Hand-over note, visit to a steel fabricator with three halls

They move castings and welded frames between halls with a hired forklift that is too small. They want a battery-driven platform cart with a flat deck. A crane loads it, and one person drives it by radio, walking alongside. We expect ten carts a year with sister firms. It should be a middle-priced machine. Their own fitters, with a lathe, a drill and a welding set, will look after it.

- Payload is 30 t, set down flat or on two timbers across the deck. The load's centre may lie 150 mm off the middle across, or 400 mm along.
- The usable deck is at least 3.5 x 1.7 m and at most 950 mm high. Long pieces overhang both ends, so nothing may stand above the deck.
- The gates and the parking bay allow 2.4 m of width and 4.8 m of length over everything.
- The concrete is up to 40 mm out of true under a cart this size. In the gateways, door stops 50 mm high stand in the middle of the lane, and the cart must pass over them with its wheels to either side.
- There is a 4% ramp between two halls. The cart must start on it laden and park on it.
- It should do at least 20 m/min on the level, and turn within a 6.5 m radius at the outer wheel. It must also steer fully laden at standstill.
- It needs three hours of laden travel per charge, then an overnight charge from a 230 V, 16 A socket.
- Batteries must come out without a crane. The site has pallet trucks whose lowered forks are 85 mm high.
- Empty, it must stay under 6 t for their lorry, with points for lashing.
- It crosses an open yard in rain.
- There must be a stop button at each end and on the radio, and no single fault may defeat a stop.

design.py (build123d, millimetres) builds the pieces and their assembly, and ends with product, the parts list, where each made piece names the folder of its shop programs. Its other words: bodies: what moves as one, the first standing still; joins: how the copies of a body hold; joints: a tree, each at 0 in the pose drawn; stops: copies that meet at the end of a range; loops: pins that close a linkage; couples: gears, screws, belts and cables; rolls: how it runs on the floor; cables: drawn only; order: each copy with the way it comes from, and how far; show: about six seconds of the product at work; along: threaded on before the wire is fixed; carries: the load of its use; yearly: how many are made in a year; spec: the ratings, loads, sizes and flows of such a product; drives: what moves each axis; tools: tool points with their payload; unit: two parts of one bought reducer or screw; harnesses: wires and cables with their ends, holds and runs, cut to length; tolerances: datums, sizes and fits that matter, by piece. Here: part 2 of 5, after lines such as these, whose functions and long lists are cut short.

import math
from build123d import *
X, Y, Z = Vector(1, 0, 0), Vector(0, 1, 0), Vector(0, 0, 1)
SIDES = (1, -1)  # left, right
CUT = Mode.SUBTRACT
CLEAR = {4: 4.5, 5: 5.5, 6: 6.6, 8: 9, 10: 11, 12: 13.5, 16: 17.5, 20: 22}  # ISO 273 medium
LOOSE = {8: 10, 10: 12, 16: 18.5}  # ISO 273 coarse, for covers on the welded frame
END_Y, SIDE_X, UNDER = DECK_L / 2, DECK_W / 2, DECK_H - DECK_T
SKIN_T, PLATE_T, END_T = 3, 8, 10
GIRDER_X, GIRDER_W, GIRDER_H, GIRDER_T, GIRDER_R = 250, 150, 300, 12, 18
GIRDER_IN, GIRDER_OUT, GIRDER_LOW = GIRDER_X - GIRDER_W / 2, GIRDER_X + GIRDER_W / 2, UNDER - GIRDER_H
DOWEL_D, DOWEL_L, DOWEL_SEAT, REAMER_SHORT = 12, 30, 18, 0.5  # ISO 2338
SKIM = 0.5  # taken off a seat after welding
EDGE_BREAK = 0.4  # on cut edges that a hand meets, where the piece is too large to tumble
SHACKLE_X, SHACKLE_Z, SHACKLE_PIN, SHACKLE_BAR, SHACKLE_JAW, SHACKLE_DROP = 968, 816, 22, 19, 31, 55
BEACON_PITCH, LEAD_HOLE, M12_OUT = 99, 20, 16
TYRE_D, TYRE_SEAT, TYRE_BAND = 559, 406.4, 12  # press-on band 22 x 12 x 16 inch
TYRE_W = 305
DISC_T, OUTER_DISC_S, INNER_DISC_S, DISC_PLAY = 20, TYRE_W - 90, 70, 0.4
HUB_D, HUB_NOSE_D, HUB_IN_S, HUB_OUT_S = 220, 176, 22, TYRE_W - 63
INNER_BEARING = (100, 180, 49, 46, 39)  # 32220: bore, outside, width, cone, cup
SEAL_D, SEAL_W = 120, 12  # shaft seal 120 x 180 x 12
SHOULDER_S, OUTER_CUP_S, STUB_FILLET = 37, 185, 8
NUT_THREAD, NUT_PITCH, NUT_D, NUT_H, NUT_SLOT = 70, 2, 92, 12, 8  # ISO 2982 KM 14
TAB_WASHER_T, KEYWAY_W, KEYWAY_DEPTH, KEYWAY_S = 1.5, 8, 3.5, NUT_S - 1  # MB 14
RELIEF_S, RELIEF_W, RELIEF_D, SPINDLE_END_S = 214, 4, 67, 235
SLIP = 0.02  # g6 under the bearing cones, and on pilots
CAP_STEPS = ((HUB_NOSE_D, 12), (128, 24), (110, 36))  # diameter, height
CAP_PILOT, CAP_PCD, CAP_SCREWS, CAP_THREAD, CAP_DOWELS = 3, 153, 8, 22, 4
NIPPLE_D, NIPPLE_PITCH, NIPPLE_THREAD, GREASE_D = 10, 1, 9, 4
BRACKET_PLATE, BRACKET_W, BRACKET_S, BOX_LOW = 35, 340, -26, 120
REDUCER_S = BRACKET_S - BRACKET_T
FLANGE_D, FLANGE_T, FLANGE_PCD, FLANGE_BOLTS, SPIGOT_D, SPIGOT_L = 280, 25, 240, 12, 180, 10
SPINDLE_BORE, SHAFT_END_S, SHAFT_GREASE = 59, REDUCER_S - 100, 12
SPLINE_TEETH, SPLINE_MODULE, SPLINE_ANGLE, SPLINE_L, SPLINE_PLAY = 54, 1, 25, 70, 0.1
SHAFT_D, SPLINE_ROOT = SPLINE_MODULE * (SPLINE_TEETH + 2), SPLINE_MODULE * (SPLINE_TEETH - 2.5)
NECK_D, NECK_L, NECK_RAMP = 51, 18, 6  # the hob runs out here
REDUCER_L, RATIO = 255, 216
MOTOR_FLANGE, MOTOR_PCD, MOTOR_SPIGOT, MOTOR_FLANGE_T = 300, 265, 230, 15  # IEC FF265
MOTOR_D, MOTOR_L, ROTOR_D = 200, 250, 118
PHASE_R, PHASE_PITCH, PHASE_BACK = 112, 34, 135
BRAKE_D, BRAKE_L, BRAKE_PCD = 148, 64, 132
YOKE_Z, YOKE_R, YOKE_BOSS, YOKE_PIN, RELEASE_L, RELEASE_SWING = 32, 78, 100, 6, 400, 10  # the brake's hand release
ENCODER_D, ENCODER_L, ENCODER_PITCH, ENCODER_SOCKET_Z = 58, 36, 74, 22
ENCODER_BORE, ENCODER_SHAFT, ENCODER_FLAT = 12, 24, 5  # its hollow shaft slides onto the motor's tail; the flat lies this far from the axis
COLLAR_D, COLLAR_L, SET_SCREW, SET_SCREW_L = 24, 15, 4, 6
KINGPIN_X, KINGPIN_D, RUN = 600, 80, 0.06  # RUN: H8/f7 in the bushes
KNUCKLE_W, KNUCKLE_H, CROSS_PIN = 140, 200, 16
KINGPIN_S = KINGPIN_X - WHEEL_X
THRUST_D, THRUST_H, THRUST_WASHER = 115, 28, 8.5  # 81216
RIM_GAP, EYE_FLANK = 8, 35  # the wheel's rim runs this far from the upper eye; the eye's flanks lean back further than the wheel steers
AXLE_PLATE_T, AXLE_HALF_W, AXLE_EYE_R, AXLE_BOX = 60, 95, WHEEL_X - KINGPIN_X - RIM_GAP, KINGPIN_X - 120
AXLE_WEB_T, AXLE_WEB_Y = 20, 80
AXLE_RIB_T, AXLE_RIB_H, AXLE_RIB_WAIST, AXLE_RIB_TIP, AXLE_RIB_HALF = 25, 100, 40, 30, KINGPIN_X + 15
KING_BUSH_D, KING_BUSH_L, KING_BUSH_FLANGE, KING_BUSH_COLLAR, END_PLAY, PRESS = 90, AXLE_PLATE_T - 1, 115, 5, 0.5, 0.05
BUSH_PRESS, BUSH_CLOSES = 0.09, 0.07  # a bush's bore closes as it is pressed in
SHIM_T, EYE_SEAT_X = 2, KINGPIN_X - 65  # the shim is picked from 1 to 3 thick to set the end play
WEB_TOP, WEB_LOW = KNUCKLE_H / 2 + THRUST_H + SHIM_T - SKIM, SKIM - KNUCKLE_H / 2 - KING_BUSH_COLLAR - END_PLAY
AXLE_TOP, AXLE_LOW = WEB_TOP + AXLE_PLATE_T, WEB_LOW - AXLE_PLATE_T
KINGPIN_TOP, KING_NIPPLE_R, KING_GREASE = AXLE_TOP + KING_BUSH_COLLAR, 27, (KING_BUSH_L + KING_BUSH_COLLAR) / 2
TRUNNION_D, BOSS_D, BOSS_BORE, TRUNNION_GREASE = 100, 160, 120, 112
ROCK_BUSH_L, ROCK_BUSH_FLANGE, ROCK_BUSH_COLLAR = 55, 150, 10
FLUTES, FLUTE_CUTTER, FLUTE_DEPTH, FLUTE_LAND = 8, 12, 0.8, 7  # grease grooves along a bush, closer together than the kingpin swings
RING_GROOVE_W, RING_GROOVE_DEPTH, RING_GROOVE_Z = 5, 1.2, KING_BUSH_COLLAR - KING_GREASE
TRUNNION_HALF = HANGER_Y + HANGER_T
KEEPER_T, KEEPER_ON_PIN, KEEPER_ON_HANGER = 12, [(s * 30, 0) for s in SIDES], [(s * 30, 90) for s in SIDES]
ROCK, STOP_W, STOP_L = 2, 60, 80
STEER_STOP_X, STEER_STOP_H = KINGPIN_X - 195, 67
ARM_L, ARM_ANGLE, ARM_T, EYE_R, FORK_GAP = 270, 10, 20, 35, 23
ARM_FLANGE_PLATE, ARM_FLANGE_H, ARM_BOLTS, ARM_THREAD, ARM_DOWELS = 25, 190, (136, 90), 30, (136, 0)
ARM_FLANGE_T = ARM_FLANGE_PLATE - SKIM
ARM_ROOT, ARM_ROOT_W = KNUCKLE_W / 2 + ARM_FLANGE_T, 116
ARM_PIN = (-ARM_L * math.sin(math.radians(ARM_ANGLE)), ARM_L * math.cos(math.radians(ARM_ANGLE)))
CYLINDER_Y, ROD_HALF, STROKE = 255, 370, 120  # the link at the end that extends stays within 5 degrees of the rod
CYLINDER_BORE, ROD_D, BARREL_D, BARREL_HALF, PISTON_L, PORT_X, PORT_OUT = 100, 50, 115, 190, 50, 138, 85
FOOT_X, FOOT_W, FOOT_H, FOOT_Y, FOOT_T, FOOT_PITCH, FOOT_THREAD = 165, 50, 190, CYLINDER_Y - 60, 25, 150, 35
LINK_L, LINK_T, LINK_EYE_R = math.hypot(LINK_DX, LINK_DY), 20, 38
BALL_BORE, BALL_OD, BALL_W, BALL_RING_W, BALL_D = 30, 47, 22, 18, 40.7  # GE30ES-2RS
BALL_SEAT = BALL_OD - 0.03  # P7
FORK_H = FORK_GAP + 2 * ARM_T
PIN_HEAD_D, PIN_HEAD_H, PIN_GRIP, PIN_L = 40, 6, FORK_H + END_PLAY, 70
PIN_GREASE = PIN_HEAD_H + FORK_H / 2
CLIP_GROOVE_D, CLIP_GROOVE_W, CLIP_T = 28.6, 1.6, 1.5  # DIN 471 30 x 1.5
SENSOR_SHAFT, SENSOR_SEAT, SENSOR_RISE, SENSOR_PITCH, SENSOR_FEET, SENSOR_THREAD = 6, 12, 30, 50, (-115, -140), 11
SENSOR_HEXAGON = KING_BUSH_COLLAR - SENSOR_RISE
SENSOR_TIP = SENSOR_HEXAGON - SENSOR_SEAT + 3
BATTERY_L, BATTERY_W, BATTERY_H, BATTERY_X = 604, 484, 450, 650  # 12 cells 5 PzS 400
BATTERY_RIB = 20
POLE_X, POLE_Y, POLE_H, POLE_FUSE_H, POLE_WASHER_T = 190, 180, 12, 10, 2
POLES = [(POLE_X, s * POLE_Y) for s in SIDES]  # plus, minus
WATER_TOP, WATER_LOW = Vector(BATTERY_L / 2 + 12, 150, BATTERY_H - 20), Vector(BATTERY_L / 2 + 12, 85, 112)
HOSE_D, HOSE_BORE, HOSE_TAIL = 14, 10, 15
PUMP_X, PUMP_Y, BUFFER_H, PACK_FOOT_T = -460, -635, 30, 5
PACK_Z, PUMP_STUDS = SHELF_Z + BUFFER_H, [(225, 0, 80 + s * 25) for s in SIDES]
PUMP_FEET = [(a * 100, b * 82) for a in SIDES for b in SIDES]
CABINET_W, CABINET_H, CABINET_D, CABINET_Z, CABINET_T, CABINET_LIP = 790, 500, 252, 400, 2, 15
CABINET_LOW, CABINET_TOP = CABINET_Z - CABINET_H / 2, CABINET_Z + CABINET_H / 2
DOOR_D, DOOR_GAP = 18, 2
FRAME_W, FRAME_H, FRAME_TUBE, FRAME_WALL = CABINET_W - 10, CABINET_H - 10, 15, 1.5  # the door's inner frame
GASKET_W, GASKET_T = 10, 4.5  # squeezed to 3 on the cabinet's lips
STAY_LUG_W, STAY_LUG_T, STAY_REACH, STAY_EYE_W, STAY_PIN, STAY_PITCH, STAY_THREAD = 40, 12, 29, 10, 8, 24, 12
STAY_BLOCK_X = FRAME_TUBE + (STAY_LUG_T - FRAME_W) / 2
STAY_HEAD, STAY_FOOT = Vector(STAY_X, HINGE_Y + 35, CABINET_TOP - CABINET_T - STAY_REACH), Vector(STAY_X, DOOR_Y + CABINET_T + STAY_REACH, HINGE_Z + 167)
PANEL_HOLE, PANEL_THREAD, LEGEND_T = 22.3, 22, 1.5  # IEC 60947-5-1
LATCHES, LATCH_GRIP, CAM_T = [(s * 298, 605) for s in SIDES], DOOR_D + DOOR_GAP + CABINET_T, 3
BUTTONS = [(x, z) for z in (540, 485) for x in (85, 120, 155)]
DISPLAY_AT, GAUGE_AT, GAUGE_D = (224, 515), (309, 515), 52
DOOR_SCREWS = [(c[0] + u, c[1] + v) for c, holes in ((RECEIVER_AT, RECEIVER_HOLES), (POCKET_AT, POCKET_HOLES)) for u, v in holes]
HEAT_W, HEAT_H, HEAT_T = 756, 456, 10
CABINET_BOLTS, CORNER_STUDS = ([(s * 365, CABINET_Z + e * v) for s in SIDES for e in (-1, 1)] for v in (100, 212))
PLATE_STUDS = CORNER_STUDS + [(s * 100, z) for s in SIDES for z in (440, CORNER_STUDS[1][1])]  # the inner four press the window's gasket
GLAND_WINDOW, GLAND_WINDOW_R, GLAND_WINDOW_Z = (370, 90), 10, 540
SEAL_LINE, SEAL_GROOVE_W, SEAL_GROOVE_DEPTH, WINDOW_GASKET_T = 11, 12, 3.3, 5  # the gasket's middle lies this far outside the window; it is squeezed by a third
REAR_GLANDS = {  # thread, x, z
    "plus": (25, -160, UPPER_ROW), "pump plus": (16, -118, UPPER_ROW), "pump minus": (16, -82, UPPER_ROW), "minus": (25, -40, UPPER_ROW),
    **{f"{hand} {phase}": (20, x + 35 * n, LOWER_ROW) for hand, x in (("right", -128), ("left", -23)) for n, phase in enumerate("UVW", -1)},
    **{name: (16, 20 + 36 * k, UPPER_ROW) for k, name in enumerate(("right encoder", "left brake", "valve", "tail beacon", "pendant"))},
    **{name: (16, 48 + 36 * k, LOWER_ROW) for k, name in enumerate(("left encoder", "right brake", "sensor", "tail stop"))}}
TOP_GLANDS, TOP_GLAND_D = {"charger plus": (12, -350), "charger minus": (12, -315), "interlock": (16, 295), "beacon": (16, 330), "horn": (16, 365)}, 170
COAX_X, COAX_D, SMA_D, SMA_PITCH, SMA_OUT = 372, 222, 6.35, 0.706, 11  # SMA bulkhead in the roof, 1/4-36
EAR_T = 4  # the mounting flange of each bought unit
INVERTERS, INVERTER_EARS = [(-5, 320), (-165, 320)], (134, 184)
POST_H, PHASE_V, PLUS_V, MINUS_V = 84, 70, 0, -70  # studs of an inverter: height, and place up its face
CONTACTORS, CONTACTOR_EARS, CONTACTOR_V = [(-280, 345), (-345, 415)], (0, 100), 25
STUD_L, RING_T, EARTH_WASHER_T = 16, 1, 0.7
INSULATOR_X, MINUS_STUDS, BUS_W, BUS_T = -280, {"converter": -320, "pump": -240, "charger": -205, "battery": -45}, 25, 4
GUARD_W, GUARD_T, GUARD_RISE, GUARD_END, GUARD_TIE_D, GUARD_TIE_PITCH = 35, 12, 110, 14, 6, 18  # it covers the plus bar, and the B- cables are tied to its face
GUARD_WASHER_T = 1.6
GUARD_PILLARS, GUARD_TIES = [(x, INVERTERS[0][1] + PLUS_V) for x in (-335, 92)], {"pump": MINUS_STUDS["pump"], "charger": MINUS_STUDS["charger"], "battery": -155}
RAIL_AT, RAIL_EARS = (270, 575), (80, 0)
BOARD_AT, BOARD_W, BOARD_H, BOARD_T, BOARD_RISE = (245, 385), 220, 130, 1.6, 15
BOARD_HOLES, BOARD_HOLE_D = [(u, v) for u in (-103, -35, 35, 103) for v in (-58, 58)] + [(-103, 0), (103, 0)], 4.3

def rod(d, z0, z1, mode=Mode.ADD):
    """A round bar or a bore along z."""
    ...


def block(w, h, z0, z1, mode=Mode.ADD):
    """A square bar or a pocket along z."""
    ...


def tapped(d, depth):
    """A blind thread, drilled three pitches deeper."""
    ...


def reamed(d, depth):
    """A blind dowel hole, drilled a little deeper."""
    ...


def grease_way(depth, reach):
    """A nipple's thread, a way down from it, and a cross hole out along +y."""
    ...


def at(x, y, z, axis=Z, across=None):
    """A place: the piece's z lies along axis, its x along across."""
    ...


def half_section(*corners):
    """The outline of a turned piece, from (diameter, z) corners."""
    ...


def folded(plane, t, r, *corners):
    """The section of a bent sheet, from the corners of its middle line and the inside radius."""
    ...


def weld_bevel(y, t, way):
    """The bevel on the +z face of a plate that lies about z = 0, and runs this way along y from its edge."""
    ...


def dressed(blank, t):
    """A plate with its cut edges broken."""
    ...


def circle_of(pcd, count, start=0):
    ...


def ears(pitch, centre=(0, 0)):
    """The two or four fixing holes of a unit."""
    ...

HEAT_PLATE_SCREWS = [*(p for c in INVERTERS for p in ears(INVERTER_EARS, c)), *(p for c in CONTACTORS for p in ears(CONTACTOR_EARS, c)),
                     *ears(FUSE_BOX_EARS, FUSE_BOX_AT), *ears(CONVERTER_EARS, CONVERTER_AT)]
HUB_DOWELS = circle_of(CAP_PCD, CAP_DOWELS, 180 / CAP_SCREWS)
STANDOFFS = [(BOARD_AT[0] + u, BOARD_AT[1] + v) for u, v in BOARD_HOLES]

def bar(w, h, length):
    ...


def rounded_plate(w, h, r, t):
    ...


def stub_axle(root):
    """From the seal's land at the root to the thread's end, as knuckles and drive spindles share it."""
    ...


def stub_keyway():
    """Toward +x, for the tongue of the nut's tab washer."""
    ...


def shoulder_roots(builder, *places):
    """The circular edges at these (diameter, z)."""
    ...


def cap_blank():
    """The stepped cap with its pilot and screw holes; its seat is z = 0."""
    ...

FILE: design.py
def make_hub_cap():
    with BuildPart() as cap:
        add(cap_blank())
        Hole((NIPPLE_D - NIPPLE_PITCH) / 2)
        rod(NIPPLE_D, CAP_STEPS[-1][1] - NIPPLE_THREAD, CAP_STEPS[-1][1], CUT)
    return cap.part


def spline(tip, root, thinned, z):
    """The outline of the involute spline, with a tooth on +x."""
    pitch_d, lean = SPLINE_TEETH * SPLINE_MODULE, math.radians(SPLINE_ANGLE)

    def flank(tooth, side, d):
        here = math.acos(pitch_d * math.cos(lean) / d)
        half = (math.pi * SPLINE_MODULE / 2 - thinned) / pitch_d + math.tan(lean) - lean - math.tan(here) + here
        return Vector(d / 2, 0).rotate(Axis.Z, 360 * tooth / SPLINE_TEETH + side * math.degrees(half))

    with BuildSketch(Plane.XY.offset(z)) as teeth:
        with BuildLine():
            for k in range(SPLINE_TEETH):
                for s in SIDES:
                    ThreePointArc(*[flank(k, s, d) for d in (root, pitch_d, tip)])
                Line(flank(k, -1, tip), flank(k, 1, tip))
                Line(flank(k, 1, root), flank(k + 1, -1, root))
        make_face()
    return teeth.sketch


def make_half_shaft():
    """Fully floating: its flange is the rear wheel's hub cap, and drives the hub by four dowels."""
    end = SHAFT_END_S - HUB_OUT_S
    neck = end + SPLINE_L + NECK_RAMP
    with BuildPart() as shaft:
        revolve(half_section((0, end), (NECK_D, end), (SHAFT_D, end + 3), (SHAFT_D, end + SPLINE_L), (NECK_D, neck), (0, neck)), Axis.Z)
        extrude(spline(SHAFT_D + 0.4, SPLINE_ROOT, SPLINE_PLAY, end), amount=neck - end, dir=Z, mode=Mode.INTERSECT)
        revolve(half_section((0, neck), (NECK_D, neck), (NECK_D, neck + NECK_L), (SHAFT_D, neck + NECK_L + NECK_RAMP), (SHAFT_D, 0), (0, 0)), Axis.Z)
        add(cap_blank())
        fillet(shoulder_roots(shaft, (SHAFT_D, -CAP_PILOT)), 3)
        with Locations((0, 0, CAP_STEPS[-1][1])):
            grease_way(CAP_STEPS[-1][1] + SHAFT_GREASE, SHAFT_D / 2)
        with Locations(*HUB_DOWELS):
            Hole(DOWEL_D / 2)
    return shaft.part


def make_drive_spindle():
    face, end = BRACKET_S + FLANGE_T, BRACKET_S - SPIGOT_L
    with BuildPart() as spindle:
        revolve(half_section((SPINDLE_BORE, end), (SPIGOT_D - RUN - 2, end), (SPIGOT_D - RUN, end + 1), (SPIGOT_D - RUN, BRACKET_S), (FLANGE_D, BRACKET_S),
                             (FLANGE_D, face), *stub_axle(face), (SPINDLE_BORE, SPINDLE_END_S)), Axis.Z)
        fillet(shoulder_roots(spindle, (SEAL_D, face)), STUB_FILLET)
        fillet(shoulder_roots(spindle, (INNER_BEARING[0], SHOULDER_S)), 2)
        with PolarLocations(FLANGE_PCD / 2, FLANGE_BOLTS):
            Hole(CLEAR[20] / 2)
        extrude(stub_keyway(), amount=KEYWAY_W, dir=X, mode=CUT)
    return spindle.part


# Steering axle

def make_knuckle():
    """z is the station; the kingpin lies along x, and the arms bolt on at +y. The same piece serves both sides."""
    face = KINGPIN_S + KNUCKLE_W / 2
    with BuildPart() as knuckle:
        block(KNUCKLE_H, KNUCKLE_W, face - KNUCKLE_W, face)
        revolve(half_section((0, face), *stub_axle(face), (0, SPINDLE_END_S)), Axis.Z)
        fillet(shoulder_roots(knuckle, (SEAL_D, face)), STUB_FILLET)
        fillet(shoulder_roots(knuckle, (INNER_BEARING[0], SHOULDER_S)), 2)
        with Locations(at(0, 0, KINGPIN_S, X)):
            Hole(KINGPIN_D / 2)
        with Locations(at(0, 0, KINGPIN_S, Y)):
            Hole(CROSS_PIN / 2)
        with Locations(at(0, KNUCKLE_W / 2, KINGPIN_S, Y)):
            with Locations(*ears(ARM_BOLTS)):
                tapped(20, ARM_THREAD)
            with Locations(*ears(ARM_DOWELS)):
                reamed(DOWEL_D, DOWEL_SEAT)
        extrude(stub_keyway(), amount=KEYWAY_W, dir=X, mode=CUT)
    return knuckle.part


def make_arm_flange():
    """It carries a pair of steering arms, and is bolted and dowelled to the knuckle at z = 0."""
    with BuildPart() as flange:
        add(rounded_plate(ARM_FLANGE_H, KNUCKLE_W, 10, ARM_FLANGE_T))
        for d, pitch in ((CLEAR[20], ARM_BOLTS), (DOWEL_D, ARM_DOWELS), (CLEAR[16], (0, 0))):  # the spring pin is driven out through the middle
            with Locations(*ears(pitch)):
                Hole(d / 2)
    return flange.part


def steering_arm_blank():
    """The origin is the kingpin. The inner edge is hollow to clear the axle's web at full lock."""
    x, y = ARM_PIN
    flank = [(x + EYE_R * math.cos(math.radians(a)), y + EYE_R * math.sin(math.radians(a))) for a in (30, 197)]
    with BuildPart() as arm:
        with BuildSketch() as outline:
            Polygon((-ARM_ROOT_W / 2, ARM_ROOT), (ARM_ROOT_W / 2, ARM_ROOT), (35, 190), *flank, (-48, 150), align=None)
            fillet(outline.vertices().filter_by_position(Axis.Y, 140, 200), 60)
            with Locations(ARM_PIN):
                Circle(EYE_R)
                Circle(BALL_BORE / 2, mode=CUT)
        extrude(amount=ARM_T / 2, both=True)
    return arm.part


def make_steering_arm():
    """With its mirror image it makes a fork; the root is bevelled on the outside and welded right through."""
    with BuildPart() as arm:
        add(steering_arm_blank())
        split(bisect_by=weld_bevel(ARM_ROOT, ARM_T, 1), keep=Keep.BOTTOM)
    return arm.part


def make_mirrored_steering_arm():
    with BuildPart() as arm:
        add(make_steering_arm())
        mirror(about=Plane.XY, mode=Mode.REPLACE)
    return arm.part


def axle_plate_blank():
    """Its corners run into the eyes on a tangent, clear of the steered wheels."""
    touch = Vector(KINGPIN_X, 0) + Vector(AXLE_EYE_R, 0).rotate(Axis.Z, EYE_FLANK)
    shoulder = touch.X - (AXLE_HALF_W - touch.Y) * math.tan(math.radians(EYE_FLANK))
    with BuildPart() as plate:
        with BuildSketch():
            Polygon((0, -AXLE_HALF_W), (shoulder, -AXLE_HALF_W), (touch.X, -touch.Y), (touch.X, touch.Y), (shoulder, AXLE_HALF_W), (0, AXLE_HALF_W), align=None)
            with Locations((KINGPIN_X, 0)):
                Circle(AXLE_EYE_R)
                Circle(KING_BUSH_D / 2, mode=CUT)
            mirror(about=Plane.YZ)
        extrude(amount=AXLE_PLATE_T)
    return plate.part


def eye_seats(z):
    """Both ends of an axle plate are faced square to the kingpins' bores."""
    with Locations(*ears((2 * (EYE_SEAT_X + AXLE_EYE_R), 0))):
        block(2 * AXLE_EYE_R, 2 * AXLE_HALF_W, z, z + SKIM, CUT)


def make_lower_axle_plate():
    with BuildPart() as plate:
        add(dressed(axle_plate_blank(), AXLE_PLATE_T))
        eye_seats(AXLE_PLATE_T - SKIM)
        chamfer(shoulder_roots(plate, (KING_BUSH_D, 0)), EDGE_BREAK)
    return plate.part


def make_upper_axle_plate():
    with BuildPart() as plate:
        add(dressed(axle_plate_blank(), AXLE_PLATE_T))
        eye_seats(0)
        with Locations(*[(KINGPIN_X + x, 0, AXLE_PLATE_T) for x in SENSOR_FEET]):
            tapped(5, SENSOR_THREAD)
    return plate.part


def shim(outside, pin):
    with BuildPart() as washer:
        rod(outside, 0, SHIM_T)
        Hole((pin + DISC_PLAY) / 2)
    return washer.part


def make_kingpin_shim():
    return shim(THRUST_D, KINGPIN_D)


def make_trunnion_shim():
    return shim(ROCK_BUSH_FLANGE, TRUNNION_D)


def axle_web_blank(half, hole):
    with BuildPart() as web:
        with BuildSketch():
            with Locations((0, WEB_LOW)):
                Rectangle(2 * half, WEB_TOP - WEB_LOW, align=(Align.CENTER, Align.MIN))
            Circle(hole / 2, mode=CUT)
        extrude(amount=AXLE_WEB_T / 2, both=True)
    return web.part


def long_web_blank():
    return axle_web_blank(AXLE_BOX, BOSS_D + DISC_PLAY)


def end_web_blank():
    """Its hole vents the box."""
    return axle_web_blank(AXLE_WEB_Y - AXLE_WEB_T, LEAD_HOLE)


def make_axle_web():
    """The wheels lift the upper plate, so the webs are welded right through to it."""
    with BuildPart() as web:
        add(long_web_blank())
        split(bisect_by=weld_bevel(WEB_TOP, AXLE_WEB_T, -1), keep=Keep.BOTTOM)
    return web.part


def make_axle_end_web():
    with BuildPart() as web:
        add(end_web_blank())
        split(bisect_by=weld_bevel(WEB_TOP, AXLE_WEB_T, -1), keep=Keep.BOTTOM)
    return web.part


def axle_rib_blank():
    """Deepest where the web under it ends, and low under the girders."""
    with BuildPart() as rib:
        with BuildSketch() as outline:
            Polygon((0, 0), (AXLE_RIB_HALF, 0), (AXLE_RIB_HALF, AXLE_RIB_TIP), (AXLE_BOX + 30, AXLE_RIB_H), (AXLE_BOX - 50, AXLE_RIB_H),
                    (GIRDER_OUT - GIRDER_R, AXLE_RIB_WAIST), (0, AXLE_RIB_WAIST), align=None)
            fillet(outline.vertices().filter_by_position(Axis.X, GIRDER_IN, KINGPIN_X), 80)
            mirror(about=Plane.YZ)
        extrude(amount=AXLE_RIB_T / 2, both=True)
    return rib.part


def make_axle_rib():
    """It stands over a web and carries both upper eyes, which keeps the thrust seats square to the kingpins."""
    with BuildPart() as rib:
        add(axle_rib_blank())
        split(bisect_by=weld_bevel(0, AXLE_RIB_T, 1), keep=Keep.BOTTOM)
    return rib.part


def make_trunnion_boss():
    with BuildPart() as boss:
        rod(BOSS_D, -AXLE_HALF_W, AXLE_HALF_W)
        Hole(BOSS_BORE / 2)
        chamfer(boss.edges().filter_by(GeomType.CIRCLE), 1)
    return boss.part


def make_cylinder_block():
    with BuildPart() as seat:
        block(FOOT_W, FOOT_H, AXLE_WEB_Y - FOOT_Y, 0)
        with Locations(*ears((0, FOOT_PITCH))):
            tapped(20, FOOT_THREAD)
    return seat.part


def make_steering_stop():
    return bar(STOP_W, STOP_L, STEER_STOP_H)


def flanged_bush(bore, seat, length, flange, collar, land):
    """The collar's underside is z = 0. Its grease grooves end short of the collar's face, and leave this land at the other end."""
    bore += BUSH_CLOSES
    with BuildPart() as bush:
        revolve(half_section((bore, -length), (seat - 2, -length), (seat - 1, 0.5 - length), (seat + BUSH_PRESS, 2 - length), (seat + BUSH_PRESS, 0),
                             (flange, 0), (flange, collar), (bore, collar)), Axis.Z)
        chamfer(shoulder_roots(bush, (bore, -length), (bore, collar)), 1)
        with PolarLocations((bore - FLUTE_CUTTER) / 2 + FLUTE_DEPTH, FLUTES, 180 / FLUTES):
            rod(FLUTE_CUTTER, land - length, collar - FLUTE_LAND, CUT)
    return bush.part


def make_kingpin_bush():
    """A ring groove leads the grease from the pin's cross hole to the grooves along the bore."""
    with BuildPart() as bush:
        add(flanged_bush(KINGPIN_D, KING_BUSH_D, KING_BUSH_L, KING_BUSH_FLANGE, KING_BUSH_COLLAR, FLUTE_LAND))
        rod(KINGPIN_D + 2 * RING_GROOVE_DEPTH, RING_GROOVE_Z - RING_GROOVE_W / 2, RING_GROOVE_Z + RING_GROOVE_W / 2, CUT)
    return bush.part


def make_trunnion_bush():
    """Its grooves are open to the grease between the two bushes."""
    return flanged_bush(TRUNNION_D, BOSS_BORE, ROCK_BUSH_L, ROCK_BUSH_FLANGE, ROCK_BUSH_COLLAR, 0)


def make_kingpin():
    with BuildPart() as pin:
        rod(KINGPIN_D - RUN, AXLE_LOW, KINGPIN_TOP)
        chamfer(pin.edges().filter_by(GeomType.CIRCLE), 2)
        with Locations(at(0, 0, 0, Y)):
            Hole(CROSS_PIN / 2)
        with Locations(at(0, -KING_NIPPLE_R, KINGPIN_TOP, Z, -X), at(0, -KING_NIPPLE_R, AXLE_LOW, -Z)):
            grease_way(KING_GREASE, KINGPIN_D / 2 - KING_NIPPLE_R)
        with Locations((0, 0, KINGPIN_TOP)):
            tapped(SENSOR_SHAFT, SENSOR_SEAT)
    return pin.part


def make_trunnion_pin():
    with BuildPart() as pin:
        rod(TRUNNION_D - RUN, -TRUNNION_HALF, TRUNNION_HALF)
        chamfer(pin.edges().filter_by(GeomType.CIRCLE), 2)
        with Locations((0, 0, TRUNNION_HALF)):
            grease_way(TRUNNION_GREASE, TRUNNION_D / 2)  # it opens between the bushes
            with Locations(*KEEPER_ON_PIN):
                tapped(12, CAP_THREAD)
    return pin.part


def make_keeper_plate():
    with BuildPart() as keeper:
        with BuildSketch():
            with Locations((0, KEEPER_ON_HANGER[0][1] / 2)):
                RectangleRounded(110, 140, 15)
            Circle(26 / 2, mode=CUT)  # for the grease gun
            with Locations(*KEEPER_ON_PIN, *KEEPER_ON_HANGER):
                Circle(CLEAR[12] / 2, mode=CUT)
        extrude(amount=KEEPER_T)
    return keeper.part


def make_steering_link():
    with BuildPart() as link:
        with BuildSketch() as outline:
            Rectangle(LINK_L, 40, align=(Align.MIN, Align.CENTER))
            with Locations((0, 0), (LINK_L, 0)):
                Circle(LINK_EYE_R)
            fillet([v for v in outline.vertices() if abs(v.Y) > 1], 30)
            with Locations((0, 0), (LINK_L, 0)):
                Circle(BALL_SEAT / 2, mode=CUT)
        extrude(amount=LINK_T / 2, both=True)
    return link.part


def make_link_pin():
    """Its grease way opens into the groove in the bearing's ball."""
    d, groove = BALL_BORE - SLIP, -PIN_GRIP - CLIP_GROOVE_W
    with BuildPart() as pin:
        revolve(half_section((0, -PIN_L), (d - 2, -PIN_L), (d, 1 - PIN_L), (d, groove), (CLIP_GROOVE_D, groove), (CLIP_GROOVE_D, -PIN_GRIP), (d, -PIN_GRIP), (d, 0),
                             (PIN_HEAD_D, 0), (PIN_HEAD_D, PIN_HEAD_H - 1), (PIN_HEAD_D - 2, PIN_HEAD_H), (0, PIN_HEAD_H)), Axis.Z)
        with Locations((0, 0, PIN_HEAD_H)):
            grease_way(PIN_GREASE, BALL_BORE / 2)
    return pin.part


def make_sensor_bracket():
    """It reaches over the left kingpin, which is its origin."""
    half, step = SKIN_T / 2, -KING_BUSH_FLANGE / 2 - 25
    with BuildPart() as bracket:
        extrude(folded(Plane.XZ, SKIN_T, SKIN_T, (SENSOR_FEET[1] - 12, half), (step, half), (step, SENSOR_RISE - half), (36, SENSOR_RISE - half)), amount=16, both=True)
        Hole(12 / 2)
        with Locations(*ears((SENSOR_PITCH, 0))):
            Hole(CLEAR[5] / 2)
        with Locations(*[(x, 0) for x in SENSOR_FEET]):
            Hole(CLEAR[6] / 2)
    return bracket.part


# Cabinet: its origin is that of the nose

def make_cabinet_body():
    half = CABINET_T / 2
    front, low, top = half - CABINET_D, CABINET_LOW + half, CABINET_TOP - half
    with BuildPart() as body:
        section = folded(Plane.YZ, CABINET_T, CABINET_T, (front, CABINET_LOW + CABINET_LIP), (front, low), (-half, low), (-half, top), (front, top), (front, CABINET_TOP - CABINET_LIP))
        extrude(section, amount=CABINET_W / 2 - CABINET_T, both=True)
        with BuildSketch(Plane.XZ):
            with Locations((0, GLAND_WINDOW_Z)):
                RectangleRounded(*GLAND_WINDOW, GLAND_WINDOW_R)
            with Locations(*CABINET_BOLTS, *PLATE_STUDS):
                Circle(LOOSE[8] / 2)
        extrude(amount=CABINET_T, mode=CUT)
        for thread, x in TOP_GLANDS.values():
            with Locations((x, -TOP_GLAND_D)):
                rod(thread + 0.2, CABINET_TOP - CABINET_T, CABINET_TOP, CUT)
        with Locations(*ears((0, STAY_PITCH), (STAY_BLOCK_X, STAY_HEAD.Y + END_Y))):
            rod(CLEAR[5], CABINET_TOP - CABINET_T, CABINET_TOP, CUT)
        with Locations((COAX_X, -COAX_D)):
            rod(CLEAR[6], CABINET_TOP - CABINET_T, CABINET_TOP, CUT)
    return body.part


def cabinet_wall():
    return Pos(CABINET_T, 0) * rounded_plate(CABINET_D - 2 * CABINET_T, CABINET_H, 2 * CABINET_T, CABINET_T)


def lipped(wall):
    """Its lip fills the gap between the body's lips; the corners are welded shut."""
    half = CABINET_T / 2
    front = half - CABINET_D / 2
    with BuildPart() as side:
        add(wall)
        extrude(folded(Plane.XZ, CABINET_T, CABINET_T, (0, half), (front, half), (front, CABINET_T - CABINET_LIP)), amount=CABINET_H / 2 - CABINET_LIP - 0.5, both=True)
    return side.part


def cabinet_side_blank():
    return lipped(cabinet_wall())


def make_cabinet_side():
    return lipped(dressed(cabinet_wall(), CABINET_T))


def cabinet_door_blank():
    """A pan with open corners; its face is z = 0."""
    half, corner = CABINET_T / 2, 2 * CABINET_T + 2
    with BuildPart() as door:
        for plane, span, length in ((Plane.XZ.offset(-CABINET_Z), CABINET_W, CABINET_H), (Plane((0, CABINET_Z, 0), x_dir=Y, z_dir=X), CABINET_H, CABINET_W)):
            edge = span / 2 - half
            extrude(folded(plane, CABINET_T, CABINET_T, (-edge, -DOOR_D), (-edge, -half), (edge, -half), (edge, -DOOR_D)), amount=length / 2 - corner, both=True)
        for d, places in ((PANEL_HOLE, [*BUTTONS, *LATCHES, DISPLAY_AT]), (GAUGE_D + 0.5, [GAUGE_AT]), (CLEAR[4], DOOR_SCREWS)):
            with Locations(*places):
                Hole(d / 2)
    return door.part


def make_cabinet_door():
    return dressed(cabinet_door_blank(), CABINET_T)


def frame_tube(length):
    with BuildPart() as tube:
        with BuildSketch():
            RectangleRounded(FRAME_TUBE, FRAME_TUBE, 2 * FRAME_WALL)
            RectangleRounded(FRAME_TUBE - 2 * FRAME_WALL, FRAME_TUBE - 2 * FRAME_WALL, FRAME_WALL, mode=CUT)
        extrude(amount=length / 2, both=True)
    return tube.part


def make_door_rail():
    return frame_tube(FRAME_W)


def make_door_stile():
    return frame_tube(FRAME_H - 2 * FRAME_TUBE)


def make_stay_lug():
    """Its origin is the pivot; the welded edge is toward -x."""
    with BuildPart() as lug:
        with BuildSketch() as outline:
            Polygon((-STAY_REACH, -STAY_LUG_W / 2), (12, -12), (12, 12), (-STAY_REACH, STAY_LUG_W / 2), align=None)
            fillet(outline.vertices().group_by(Axis.X)[-1], 8)
            Circle(6 / 2, mode=CUT)
        extrude(amount=STAY_LUG_T)
    return lug.part


def make_stay_block():
    """Screwed under the roof; it comes off to let the heat plate out. Its top is z = 0."""
    with BuildPart() as anchor:
        block(STAY_LUG_T, STAY_LUG_W, -STAY_REACH - 12, 0)
        with Locations(*ears((0, STAY_PITCH))):
            tapped(5, STAY_THREAD)
        with Locations(at(0, 0, -STAY_REACH, X)):
            Hole(6 / 2)
    return anchor.part


def window_band(width):
    """A band along the seal round the glands' window."""
    with BuildSketch() as band, Locations((0, GLAND_WINDOW_Z)):
        for out, mode in ((SEAL_LINE + width / 2, Mode.ADD), (SEAL_LINE - width / 2, CUT)):
            RectangleRounded(*[side + 2 * out for side in GLAND_WINDOW], GLAND_WINDOW_R + out, mode=mode)
    return band.sketch


def make_window_gasket():
    """Closed-cell EPDM in one piece. It lies in a groove, so that the heat plate still bears on the cabinet's back."""
    with BuildPart() as gasket:
        extrude(window_band(GASKET_W), amount=WINDOW_GASKET_T)
    return gasket.part

def make_heat_plate():
    """It carries the units, leads their heat into the end plate, and is tapped for the glands. It hangs on studs, clear of the cabinet's bolts."""
    with BuildPart() as plate:
        with BuildSketch():
            with Locations((0, CABINET_Z)):
                RectangleRounded(HEAT_W, HEAT_H, 6)
            for x, z in CABINET_BOLTS:
                SlotCenterPoint((math.copysign(HEAT_W / 2, x), z), (x, z), 16, mode=CUT)
            holes = [(CLEAR[8], PLATE_STUDS), (5, HEAT_PLATE_SCREWS), (4, STANDOFFS + ears(RAIL_EARS, RAIL_AT)), (8, [(INSULATOR_X, INVERTERS[0][1] + MINUS_V), *GUARD_PILLARS])]
            for d, places in holes + [(thread, [(x, z)]) for thread, x, z in REAR_GLANDS.values()]:
                with Locations(*places):
                    Circle(d / 2, mode=CUT)
        extrude(amount=HEAT_T)
        extrude(window_band(SEAL_GROOVE_W), amount=SEAL_GROOVE_DEPTH, mode=CUT)
    return plate.part


def bus_bar(posts, studs=()):
    first, last = min(*posts, *studs), max(posts)
    with BuildPart() as flat:
        with BuildSketch():
            with Locations(((first + last) / 2, 0)):
                RectangleRounded(last - first + 30, BUS_W, 4)
            for d, xs in ((CLEAR[8], posts), (8, studs)):
                for x in xs:
                    with Locations((x, 0)):
                        Circle(d / 2, mode=CUT)
        extrude(amount=BUS_T)
    return flat.part


def make_plus_bus_bar():
    return bus_bar([x for x, _ in (*INVERTERS, CONTACTORS[0])])


def make_minus_bus_bar():
    return bus_bar([x for x, _ in INVERTERS] + [INSULATOR_X], MINUS_STUDS.values())


def make_bus_guard():
    """Its z is the cart's x."""
    (first, _), (last, _) = GUARD_PILLARS
    with BuildPart() as strip:
        block(GUARD_T, GUARD_W, first - GUARD_END, last + GUARD_END)
        for d, xs in ((CLEAR[8], (first, last)), (GUARD_TIE_D, [x + s * GUARD_TIE_PITCH / 2 for x in GUARD_TIES.values() for s in SIDES])):
            with Locations(*[at(0, 0, x, X) for x in xs]):
                Hole(d / 2)
    return strip.part


def make_control_board():
    with BuildPart() as board:
        block(BOARD_W, BOARD_H, 0, BOARD_T)
        with Locations(*BOARD_HOLES):
            Hole(BOARD_HOLE_D / 2)
    return board.part


# Bought fasteners

def hexagon(across_flats, z):
    with BuildSketch(Plane.XY.offset(z)) as flats:
        RegularPolygon(across_flats / 2, 6, major_radius=False)
    return flats.sketch


def cap_screw(d, length):
    """ISO 4762"""
    head, key = {4: (7, 3), 5: (8.5, 4), 6: (10, 5), 8: (13, 6), 12: (18, 10), 16: (24, 14), 20: (30, 17)}[d]
    with BuildPart() as screw:
        revolve(half_section((0, -length), (d - 1.2, -length), (d, 0.6 - length), (d, 0), (head, 0), (head, 0.9 * d), (head - 0.2 * d, d), (0, d)), Axis.Z)
        extrude(hexagon(key, d), amount=-0.55 * d, mode=CUT)
    return screw.part


def button_screw(d, length):
    """ISO 7380"""
    head, key = {4: (7.6, 2.5), 8: (14, 5), 10: (17.5, 6)}[d]
    high = 0.55 * d
    with BuildPart() as screw:
        with BuildSketch(Plane.XZ):
            with BuildLine():
                Polyline((0.4 * d, high), (0, high), (0, -length), (d / 2 - 0.5, -length), (d / 2, 0.5 - length), (d / 2, 0), (head / 2, 0), (head / 2, 0.15 * high))
                RadiusArc((head / 2, 0.15 * high), (0.4 * d, high), -0.55 * head)
            make_face()
        revolve(axis=Axis.Z)
        extrude(hexagon(key, high), amount=-0.6 * high, mode=CUT)
    return screw.part


def make_set_screw():
    """ISO 4026"""
    d, length = SET_SCREW, SET_SCREW_L
    with BuildPart() as screw:
        revolve(half_section((0, -length), (d - 1.5, -length), (d, 0.75 - length), (d, -0.4), (d - 0.8, 0), (0, 0)), Axis.Z)
        extrude(hexagon(d / 2, 0), amount=-2.5, mode=CUT)
    return screw.part


def hexagon_nut(d, across_flats, high):
    with BuildPart() as nut:
        extrude(hexagon(across_flats, 0), amount=high)
        Hole(d / 2)
    return nut.part


def make_guard_washer():
    with BuildPart() as washer:
        rod(16, 0, GUARD_WASHER_T)
        Hole(8.4 / 2)
    return washer.part


def make_earth_washer():
    """DIN 6797 A 6.4, pressed flat"""
    with BuildPart() as washer:
        rod(11, 0, EARTH_WASHER_T)
        Hole(6.4 / 2)
        with PolarLocations(11 / 2, 8):
            block(2.4, 1.6, 0, EARTH_WASHER_T, CUT)
    return washer.part


def make_earth_stud():
    """Its wide foot is left bare as the ring's seat."""
    with BuildPart() as stud:
        rod(14, 0, 1)
        rod(6, 0, STUD_L)
    return stud.part


def ring_nut(thread, outside, high, slots, slot_w):
    with BuildPart() as nut:
        rod(outside, 0, high)
        Hole(thread / 2)
        with PolarLocations(outside / 2, slots):
            block(slot_w * 0.8, slot_w, 0, high, CUT)
    return nut.part


def hexagon_bolt(d, length):
    """ISO 4017"""
    across_flats, high = {8: (13, 5.3), 16: (24, 10)}[d]
    with BuildPart() as bolt:
        extrude(hexagon(across_flats, 0), amount=high)
        rod(d, -length, 0)
    return bolt.part


def make_dowel():
    with BuildPart() as pin:
        rod(DOWEL_D, 0, DOWEL_L)
        chamfer(pin.edges().filter_by(GeomType.CIRCLE), 1.2)
    return pin.part


def make_tab_washer():
    """Its tongue lies in the stub's keyway, and one of its tabs is bent into a slot of the nut."""
    slot_floor = NUT_D / 2 - 0.4 * NUT_SLOT
    with BuildPart() as washer:
        rod(85, 0, TAB_WASHER_T)
        with PolarLocations(slot_floor - 1.5, 17):
            block(6.2, NUT_SLOT - 0.4, 0, TAB_WASHER_T)
        Hole((NUT_THREAD + 0.2) / 2)
        with Locations((NUT_THREAD / 2, 0)):
            block(2 * KEYWAY_DEPTH - 0.4, KEYWAY_W - 0.3, 0, TAB_WASHER_T)
        with Locations((slot_floor + 0.1 + TAB_WASHER_T / 2, 0)):
            block(TAB_WASHER_T, NUT_SLOT - 0.4, 0, 6)
    return washer.part


def make_grease_nipple():
    with BuildPart() as nipple:
        revolve(half_section((0, -5.5), (NIPPLE_D, -5.5), (NIPPLE_D, 0), (6, 3), (4.9, 4.4), (4.9, 5.8), (6.5, 6.8), (6.5, 7.9), (3.2, 10.5), (0, 10.5)), Axis.Z)
        extrude(hexagon(11, 0), amount=3)
    return nipple.part


def make_spring_pin():
    with BuildPart() as pin:
        rod(CROSS_PIN, -KNUCKLE_W / 2, KNUCKLE_W / 2)
        chamfer(pin.edges().filter_by(GeomType.CIRCLE), 1)
        Hole(CROSS_PIN / 2 - 3)
        Box(CROSS_PIN, 1, KNUCKLE_W, align=(Align.MIN, Align.CENTER, Align.CENTER), mode=CUT)
    return pin.part


def make_circlip():
    with BuildPart() as clip:
        with BuildSketch():
            with Locations((0, 0.7)):
                Circle(CLIP_GROOVE_D / 2 + 2.8)
            with Locations((0, -16)):
                RectangleRounded(12, 6, 1)
            Circle(CLIP_GROOVE_D / 2, mode=CUT)
            Rectangle(4.2, 25, align=(Align.CENTER, Align.MAX), mode=CUT)
            with Locations(*ears((8.2, 0), (0, -16.6))):
                Circle(1, mode=CUT)
        extrude(amount=CLIP_T)
    return clip.part


def make_hatch_knob():
    with BuildPart() as knob:
        with BuildSketch(Plane.XZ):
            with Locations((0, 18)):
                RectangleRounded(26, 12, 4)
        extrude(amount=3, both=True)
        rod(14, 0, 16)
        rod(6, -12, 0)
    return knob.part


def standoff(d, across_flats, high, tapped_depth):
    with BuildPart() as post:
        extrude(hexagon(across_flats, 0), amount=high)
        rod(d, -8, 0)
        rod(d, high - tapped_depth, high, CUT)
    return post.part


def make_plate_stud():
    with BuildPart() as stud:
        rod(8, -35, 0)
        chamfer(stud.edges().filter_by(GeomType.CIRCLE), 0.6)
    return stud.part


def make_shackle_bow():
    """The pin lies along z, the bow toward +x."""
    leg, bow, centre = (SHACKLE_JAW + SHACKLE_BAR) / 2, 35, 56
    with BuildPart() as shackle:
        with BuildLine(Plane.XZ):
            crown = CenterArc((centre, 0), bow, -105, 210)
            for end, s in ((0, -1), (1, 1)):
                PolarLine(crown @ end, 36, direction=s * (crown % end))
        path = shackle.pending_edges_as_wire
        with BuildSketch(Plane(path @ 0, z_dir=path % 0)):
            Circle(SHACKLE_BAR / 2)
        sweep(path=path)
        for s in SIDES:
            rod(46, s * SHACKLE_JAW / 2, s * (leg + SHACKLE_BAR / 2 + 2))
        block(60, 60, -SHACKLE_JAW / 2, SHACKLE_JAW / 2, CUT)
        Hole(SHACKLE_PIN / 2)
    return shackle.part


def make_shackle_pin():
    half = SHACKLE_JAW / 2 + SHACKLE_BAR + 2
    with BuildPart() as pin:
        rod(SHACKLE_PIN, 4 - half, half)
        rod(32, half, half + 7)
        block(22, 9, half + 7, half + 27)
    return pin.part


# Bought running gear

def make_tyre_band():
    with BuildPart() as band:
        rod(TYRE_SEAT + 2 * TYRE_BAND, 0, TYRE_W)
        Hole(TYRE_SEAT / 2)
        chamfer(band.edges().filter_by(GeomType.CIRCLE).group_by(SortBy.RADIUS)[0], 2)
    return band.part


def make_tyre():
    band = TYRE_SEAT + 2 * TYRE_BAND
    with BuildPart() as tyre:
        revolve(half_section((band, 2), (TYRE_D, 8), (TYRE_D, TYRE_W - 8), (band, TYRE_W - 2)), Axis.Z)
        fillet(tyre.edges().filter_by(GeomType.CIRCLE).group_by(SortBy.RADIUS)[-1], 10)
    return tyre.part


def taper_bearing(bore, outside, width, cone_w, cup_w):
    """Cup, caged rollers and cone; the cup's back is z = 0, the cone's back is z = width."""
    lean, roller, mean, long = math.radians(14), 0.22 * (outside - bore), (outside + bore) / 4, 0.68 * cone_w
    slant, middle = mean / math.sin(lean), width - 0.53 * cone_w
    apex, taper = middle - slant * math.cos(lean), math.atan(roller / 2 / slant)
    low, high = middle - long / 2, middle + long / 2 + 2

    def race(z, side):
        return 2 * (z - apex) * math.tan(lean + side * taper) + side * 0.04

    with BuildPart() as cup:
        revolve(half_section((race(0, 1), 0), (outside - 4, 0), (outside, 2), (outside, cup_w), (race(cup_w, 1), cup_w)), Axis.Z)
    with BuildPart() as cone:
        rib = race(high, -1) + 0.7 * roller
        revolve(half_section((bore, width - cone_w), (race(low, -1), width - cone_w), (race(low, -1), low), (race(high, -1), high), (rib, high), (rib, width),
                             (bore + 5, width), (bore, width - 2.5)), Axis.Z)
    with BuildPart() as rollers:
        revolve(half_section((race(low, 0) + 3, low), (race(low, 0) + 7, low), (race(high, 0) + 7, high - 2), (race(high, 0) + 3, high - 2)), Axis.Z)
        with PolarLocations(mean, 18), Locations(Location((0, 0, middle), (0, math.degrees(lean), 0))):
            Cone((slant - long / 2) * math.tan(taper), (slant + long / 2) * math.tan(taper), long)
    return cup.part, rollers.part, cone.part


def make_hub_seal():
    big = INNER_BEARING[1]
    with BuildPart() as seal:
        revolve(half_section((SEAL_D + 5, 0), (big, 0), (big, SEAL_W), (big - 6, SEAL_W), (big - 6, 3), (SEAL_D + 9, 3), (SEAL_D + 7, 10), (SEAL_D + 3, 10), (SEAL_D, 8.5), (SEAL_D, 7.5)), Axis.Z)
    return seal.part


def make_thrust_washer():
    with BuildPart() as washer:
        rod(THRUST_D, THRUST_H - THRUST_WASHER, THRUST_H)
        rod(KINGPIN_D + 2 * RUN, 0, THRUST_H, CUT)
    return washer.part


def make_thrust_rollers():
    """The lower washer and the roller cage."""
    with BuildPart() as ring:
        rod(THRUST_D, 0, THRUST_WASHER)
        rod(THRUST_D - 6, 0, THRUST_H - THRUST_WASHER - SLIP)
        rod(KINGPIN_D + 7, THRUST_WASHER, THRUST_H, CUT)
        rod(THRUST_D, THRUST_H / 2 - 3, THRUST_H / 2 + 3)
        Hole(KINGPIN_D / 2)
    return ring.part


def make_thrust_seal():
    """As sold: it is stretched over the lower washer, and its lip presses on the upper one."""
    lip, bore = THRUST_H - THRUST_WASHER / 2, THRUST_D - 3
    with BuildPart() as seal:
        revolve(half_section((bore, 0), (THRUST_D + 10, 0), (THRUST_D + 8, lip), (THRUST_D - 1, lip + 1), (THRUST_D - 1, lip), (THRUST_D + 3, lip - 3),
                             (THRUST_D + 3, THRUST_WASHER), (bore, THRUST_WASHER)), Axis.Z)
    return seal.part


def make_link_bearing_ring():
    """Its two lip seals are drawn in one with it"""
    with BuildPart() as ring:
        Cylinder(BALL_OD / 2, BALL_RING_W)
        Sphere(BALL_D / 2 + 0.04, mode=CUT)
    return ring.part


def make_link_bearing_ball():
    with BuildPart() as ball:
        Sphere(BALL_D / 2)
        Cylinder(BALL_D, BALL_W, mode=Mode.INTERSECT)
        Hole(BALL_BORE / 2)
        Cylinder(BALL_BORE / 2 + 0.8, GREASE_D, mode=CUT)  # grease groove and holes
        with Locations(at(0, 0, 0, Y)):
            Hole(2.5 / 2)
    return ball.part


def make_cylinder_barrel():
    """The rod lies along z; the feet face -x, the G3/8 ports +x."""
    back = FOOT_Y - CYLINDER_Y
    with BuildPart() as barrel:
        rod(BARREL_D, -BARREL_HALF, BARREL_HALF)
        for s in SIDES:
            with Locations(at(back, 0, s * FOOT_X, X)):
                block(FOOT_H, FOOT_W, 0, FOOT_T)
                with Locations(*ears((FOOT_PITCH, 0))):
                    rod(CLEAR[20], 0, FOOT_T, CUT)
            with Locations(at(0, 0, s * PORT_X, X)):
                rod(28, 0, PORT_OUT - 15)
                rod(19, 0, PORT_OUT)
                rod(8, 0, PORT_OUT, CUT)
        rod(CYLINDER_BORE, -STROKE - PISTON_L / 2, STROKE + PISTON_L / 2, CUT)
        Hole((ROD_D + RUN) / 2)
    return barrel.part


def make_cylinder_rod():
    with BuildPart() as ram:
        with BuildSketch(Plane.XZ) as fork:
            with Locations((0, ROD_HALF - 12)):
                Rectangle(60, 88)
            fillet(fork.vertices().group_by(Axis.Y)[-1], 28)
            with Locations((0, ROD_HALF)):
                Circle(BALL_BORE / 2, mode=CUT)
        extrude(amount=FORK_H / 2, both=True)
        block(60, FORK_GAP, ROD_HALF - LINK_EYE_R - 3, ROD_HALF + LINK_EYE_R, CUT)
        rod(ROD_D, 0, ROD_HALF - 50)
        rod(CYLINDER_BORE - 0.1, 0, PISTON_L / 2)
        mirror(about=Plane.XY)
    return ram.part


def make_angle_sensor():
    with BuildPart() as sensor:
        add(mounting_flange((SENSOR_PITCH, 0), 62, 20))
        rod(36, 0, 34)
        with Locations(at(0, 0, 24, -Y)):
            rod(12, 0, 28)  # M12 socket
        rod(SENSOR_SHAFT + 2, 0, 14, CUT)
        rod(18, 6.5, 15.5, CUT)  # the magnet floats with the kingpin's end play
    return sensor.part


def make_angle_sensor_shaft():
    """It screws into the kingpin up to its hexagon."""
    with BuildPart() as shaft:
        rod(SENSOR_SHAFT, SENSOR_TIP, 10)
        extrude(hexagon(10, SENSOR_HEXAGON), amount=5)
        rod(16, 8, 14)  # its magnet
    return shaft.part


def make_reducer_case():
    """Its mounting face is z = 0."""
    end = -REDUCER_L
    with BuildPart() as case:
        revolve(half_section((90.1, SPIGOT_L), (SPIGOT_D - RUN, SPIGOT_L), (SPIGOT_D - RUN, 0), (FLANGE_D, 0), (FLANGE_D, -32), (214, -32), (214, -45), (270, -50), (270, -135),
                             (225, -140), (225, -205), (180, -210), (180, end + 18), (MOTOR_FLANGE, end + 18), (MOTOR_FLANGE, end), (MOTOR_SPIGOT, end), (MOTOR_SPIGOT, end + 5),
                             (45.1, end + 5), (45.1, -199), (181, -199), (181, -129), (226, -129), (226, -60), (90.1, -60)), Axis.Z)
        with PolarLocations(FLANGE_PCD / 2, FLANGE_BOLTS):
            rod(20, -32, 0, CUT)
        with PolarLocations(MOTOR_PCD / 2, 4, 45):
            rod(12, end, end + 18, CUT)
        with Locations(*[at(0, 0, -90, s * X) for s in SIDES]):  # breather and magnetic drain plug
            rod(22, 127, 145)
    return case.part


def make_reducer_output():
    """The hollow, splined output shaft with the planet carriers."""
    bore, floor, mouth = SHAFT_D + 1.5, SHAFT_END_S - REDUCER_S - 5, SHAFT_END_S - REDUCER_S + SPLINE_L
    with BuildPart() as output:
        revolve(half_section((bore, 13), (90, 13), (90, -60.1), (220, -60.1), (220, -128), (175, -128), (175, -160), (70, -160), (70, -166), (175, -166), (175, -192),
                             (24.2, -192), (24.2, -160), (0, -160), (0, mouth), (bore, mouth)), Axis.Z)
        extrude(spline(SHAFT_D + 0.5, SPLINE_ROOT + 0.7, 0, floor), amount=mouth - floor, dir=Z, mode=CUT)
    return output.part


def make_reducer_input():
    """The sun pinion with its keyed socket for the motor."""
    with BuildPart() as sun:
        revolve(half_section((28, 10 - REDUCER_L), (45, 10 - REDUCER_L), (45, -198.9), (60, -198.9), (60, -192.2), (24, -192.2), (24, -164), (0, -164), (0, -208), (28, -208)), Axis.Z)
        with Locations((14, 0)):
            block(6.6, 8.04, 10 - REDUCER_L, -208, CUT)
    return sun.part


def make_motor_stator():
    """Its flange's face is z = 0; the phase studs point to +x."""
    with BuildPart() as motor:
        rod(MOTOR_D - 16, -MOTOR_L, 0)
        with PolarLocations(MOTOR_D / 2 - 6, 24):
            block(12, 5, 25 - MOTOR_L, -35)  # fins
        rod(MOTOR_FLANGE, -MOTOR_FLANGE_T, 0)
        rod(MOTOR_SPIGOT - RUN, 0, 4)
        with PolarLocations(MOTOR_PCD / 2, 4, 45):
            Hole(CLEAR[12] / 2)
        with Locations(at(0, 0, -PHASE_BACK, X)):
            block(3 * PHASE_PITCH, 36, 60, PHASE_R)
            with GridLocations(PHASE_PITCH, 0, 3, 1):
                rod(8, PHASE_R, PHASE_R + STUD_L)
        rod(ROTOR_D + 1, 45 - MOTOR_L, -45, CUT)
        Hole(30.1 / 2)
        with Locations(*circle_of(BRAKE_PCD, 3, 60)):
            rod(6, -MOTOR_L, 20 - MOTOR_L, CUT)
    return motor.part


def make_motor_rotor():
    seat = -MOTOR_L - BRAKE_L
    with BuildPart() as rotor:
        rod(28 - SLIP, 0, 45)
        rod(30, -MOTOR_L, 0)
        rod(ROTOR_D, 45.1 - MOTOR_L, -45.1)
        rod(25 - SLIP, -MOTOR_L - 36, -MOTOR_L)
        rod(ENCODER_BORE - SLIP, seat - ENCODER_SHAFT, -MOTOR_L)
        chamfer(rotor.edges().sort_by(Axis.Z)[0], 0.5)
        with Locations((ENCODER_FLAT + ENCODER_BORE / 2, 0)):  # the flat for the encoder's set screw
            block(ENCODER_BORE, ENCODER_BORE, seat - ENCODER_SHAFT, seat, CUT)
        with Locations((14, 0)):
            block(6, 8, 12, 43)  # keys
        with Locations((12.5, 0)):
            block(6, 8, -MOTOR_L - 34, -MOTOR_L - 9)
    return rotor.part


def make_brake_body():
    """Flange, armature and coil; it bolts on at z = 0."""
    with BuildPart() as brake:
        rod(BRAKE_D, 0, 9)
        rod(BRAKE_D - 1, 19.1, 27)
        rod(BRAKE_D, 27.3, BRAKE_L)
        with Locations(at(0, 0, BRAKE_L - 16, X)):
            block(20, 20, 60, BRAKE_D / 2 + 16)  # Deutsch socket
        with Locations(*circle_of(BRAKE_PCD, 3, 60)):
            rod(11, 0, 30)
            Hole(6.4 / 2)
        Hole(43 / 2)
        with Locations(*ears((0, ENCODER_PITCH))):
            rod(5, BRAKE_L - 11, BRAKE_L, CUT)
        with Locations(*[at(0, 0, YOKE_Z, s * X) for s in SIDES]):
            rod(YOKE_PIN + 0.1, BRAKE_D / 2 - 4, YOKE_R, CUT)
    return brake.part


def make_brake_yoke():
    """It pivots along y and draws the armature off the disc; the handle screws in at +x."""
    with BuildPart() as yoke:
        rod(2 * YOKE_R + 10, -5, 5)
        Hole(YOKE_R)
        split(bisect_by=Plane.YZ)
        with Locations(*[at(0, 0, 0, s * Y) for s in SIDES]):
            rod(10, BRAKE_D / 2 + 0.1, YOKE_R + 5)
            rod(YOKE_PIN, BRAKE_D / 2 - 3.9, YOKE_R)
        with Locations(at(0, 0, 0, X)):
            rod(16, YOKE_R + 1, YOKE_BOSS)
            rod(10, YOKE_BOSS - 15, YOKE_BOSS, CUT)
    return yoke.part


def make_release_handle():
    with BuildPart() as handle:
        rod(10, -12, 0)
        rod(12, 0, RELEASE_L)
        with Locations((0, 0, RELEASE_L)):
            Sphere(16)
    return handle.part


def make_brake_disc():
    with BuildPart() as disc:
        rod(119, 9.05, 19.05)
        rod(42, 9.05, 34)
        Hole(25 / 2)
        with Locations((12.5, 0)):
            block(6.6, 8.04, 0, 34, CUT)
    return disc.part


def make_encoder_body():
    with BuildPart() as encoder:
        add(mounting_flange((0, ENCODER_PITCH), 20, 86))
        rod(ENCODER_D, 0, ENCODER_L)
        with Locations(at(0, 0, ENCODER_SOCKET_Z, X)):
            rod(12, 0, ENCODER_D / 2 + 10)  # M12 socket
        with Locations(at(0, 0, ENCODER_SOCKET_Z, X + Y, Z)):
            rod(8, 0, ENCODER_D / 2 + 10)  # M8 socket for the winding sensor
        rod(20.1, 0, 28, CUT)
        rod(46, 19.9, 22.1, CUT)
        rod(COLLAR_D + 2, 0, COLLAR_L + 0.5, CUT)
        with Locations(at(0, 0, COLLAR_L / 2, X)):
            rod(10, 0, ENCODER_D / 2, CUT)  # the key's way to the set screw
    return encoder.part


def make_encoder_disc():
    """On its hollow shaft, whose collar takes a set screw from +x."""
    with BuildPart() as disc:
        rod(20, 0, 26)
        rod(44, 20, 22)
        rod(COLLAR_D, 0, COLLAR_L)
        Hole(ENCODER_BORE / 2)
        chamfer(shoulder_roots(disc, (ENCODER_BORE, 0)), 0.5)
        with Locations(at(0, 0, COLLAR_L / 2, X)):
            rod(SET_SCREW, 0, COLLAR_D / 2, CUT)
    return disc.part


def make_power_pack():
    """Motor toward +x, tank toward -x, load-holding block and valve on top; the foot's underside is z = 0."""
    with BuildPart() as pack:
        add(rounded_plate(240, 196, 12, PACK_FOOT_T))
        with Locations(*PUMP_FEET):
            Hole(CLEAR[8] / 2)
        block(70, 130, 0, 150)
        block(50, 76, 150, 236)
        with Locations(at(0, 0, 80, X)):
            rod(114, 35, 225)
            rod(136, -270, -35)
        with Locations(*[at(*p, X) for p in PUMP_STUDS]):
            rod(8, 0, STUD_L)
        with Locations((-200, 0)):
            rod(36, 140, 172)  # filler and breather
        with Locations(at(0, 0, 213, Y)):
            rod(44, -105, 105)  # solenoids
        with Locations(*[at(0, y, 170, X) for y in (-20, 20)]):
            rod(19, 0, 50)  # G3/8 ports
        block(20, 20, 236, 250)  # Deutsch socket
    return pack.part


def make_pump_buffer():
    with BuildPart() as mount:
        rod(40, 0, BUFFER_H)
        rod(8, -23, 0)
        rod(8, BUFFER_H - 8, BUFFER_H, CUT)
    return mount.part


# Bought electrics: each stands on z = 0

def mounting_flange(pitch, w, h, screw=5):
    with BuildPart() as flange:
        add(rounded_plate(w, h, 5, EAR_T))
        with Locations(*ears(pitch)):
            Hole(CLEAR[screw] / 2)
    return flange.part


def stud(d, high):
    """An insulated post with a stud for a ring terminal or a bar."""
    rod(20, 0, high)
    rod(d, high, high + STUD_L)


def make_battery():
    """Twelve cells in their tray, with links and filling caps; the end poles are toward +x."""
    with BuildPart() as battery:
        add(rounded_plate(BATTERY_L, BATTERY_W, 8, BATTERY_H))
        block(BATTERY_L - 10, BATTERY_W - 10, BATTERY_H - 24, BATTERY_H, CUT)
        with GridLocations(198, 118, 3, 4):
            block(190, 110, 0, BATTERY_H - 16)
            with Locations((55, 0)):
                rod(34, 0, BATTERY_H)
        with Locations((-50, 0)), GridLocations(198, 118, 3, 3):
            block(20, 90, 0, BATTERY_H - 4)
        for pole, fuse_h in zip(POLES, (POLE_FUSE_H, 0)):
            with Locations(pole):
                rod(20, 0, BATTERY_H + POLE_H - fuse_h)
                rod(10, 0, BATTERY_H + POLE_H + STUD_L)
        with Locations(*ears((0, BATTERY_W - 50), (BATTERY_L / 2, 0))):
            Box(BATTERY_RIB, 30, BATTERY_H, align=(Align.MIN, Align.CENTER, Align.MIN))  # lifting ribs
        with Locations(at(BATTERY_L / 2, WATER_TOP.Y, BATTERY_H - 10, X)):
            block(24, 20, 0, BATTERY_RIB)  # watering manifold
        with Locations(WATER_TOP):
            rod(HOSE_BORE, -HOSE_TAIL, 0)
    return battery.part


def make_pole_fuse():
    """It lies between pole and ring terminal. Its insulating sleeve and washer are drawn in one with it"""
    with BuildPart() as cube:
        add(rounded_plate(22, 22, 2, POLE_FUSE_H))
        rod(12, 0, POLE_FUSE_H + RING_T)
        rod(20, POLE_FUSE_H + RING_T, POLE_FUSE_H + RING_T + POLE_WASHER_T)
        Hole(10.2 / 2)
    return cube.part


def terminal_boot(d, room, nut_top, skirt, lead):
    """It is pushed onto the stud's tip; z = 0 is the ring terminal's seat, and the cable leaves toward +x."""
    with BuildPart() as boot:
        rod(room + 4, -skirt, STUD_L + 4)
        with Locations((room / 2, 0)):
            block(room, lead + 4, -skirt, lead + 2)
            block(room, lead, -skirt, nut_top, CUT)
        with Locations((room, 0)):
            block(2 * room - d - 6, lead, -skirt, lead, CUT)
        rod(room, -skirt, nut_top, CUT)
        rod(d - 0.4, 0, STUD_L, CUT)
    return boot.part


def make_watering_hose():
    with BuildPart() as hose:
        with BuildLine():
            upper = Line(WATER_TOP, WATER_TOP - HOSE_TAIL * Z)
            sag = Spline(upper @ 1, WATER_LOW + HOSE_TAIL * Z, tangents=(-Z, -Z))
            Line(sag @ 1, WATER_LOW)
        with BuildSketch(Plane(WATER_TOP)):
            Circle(HOSE_D / 2)
            Circle(HOSE_BORE / 2, mode=CUT)
        sweep()
    return hose.part
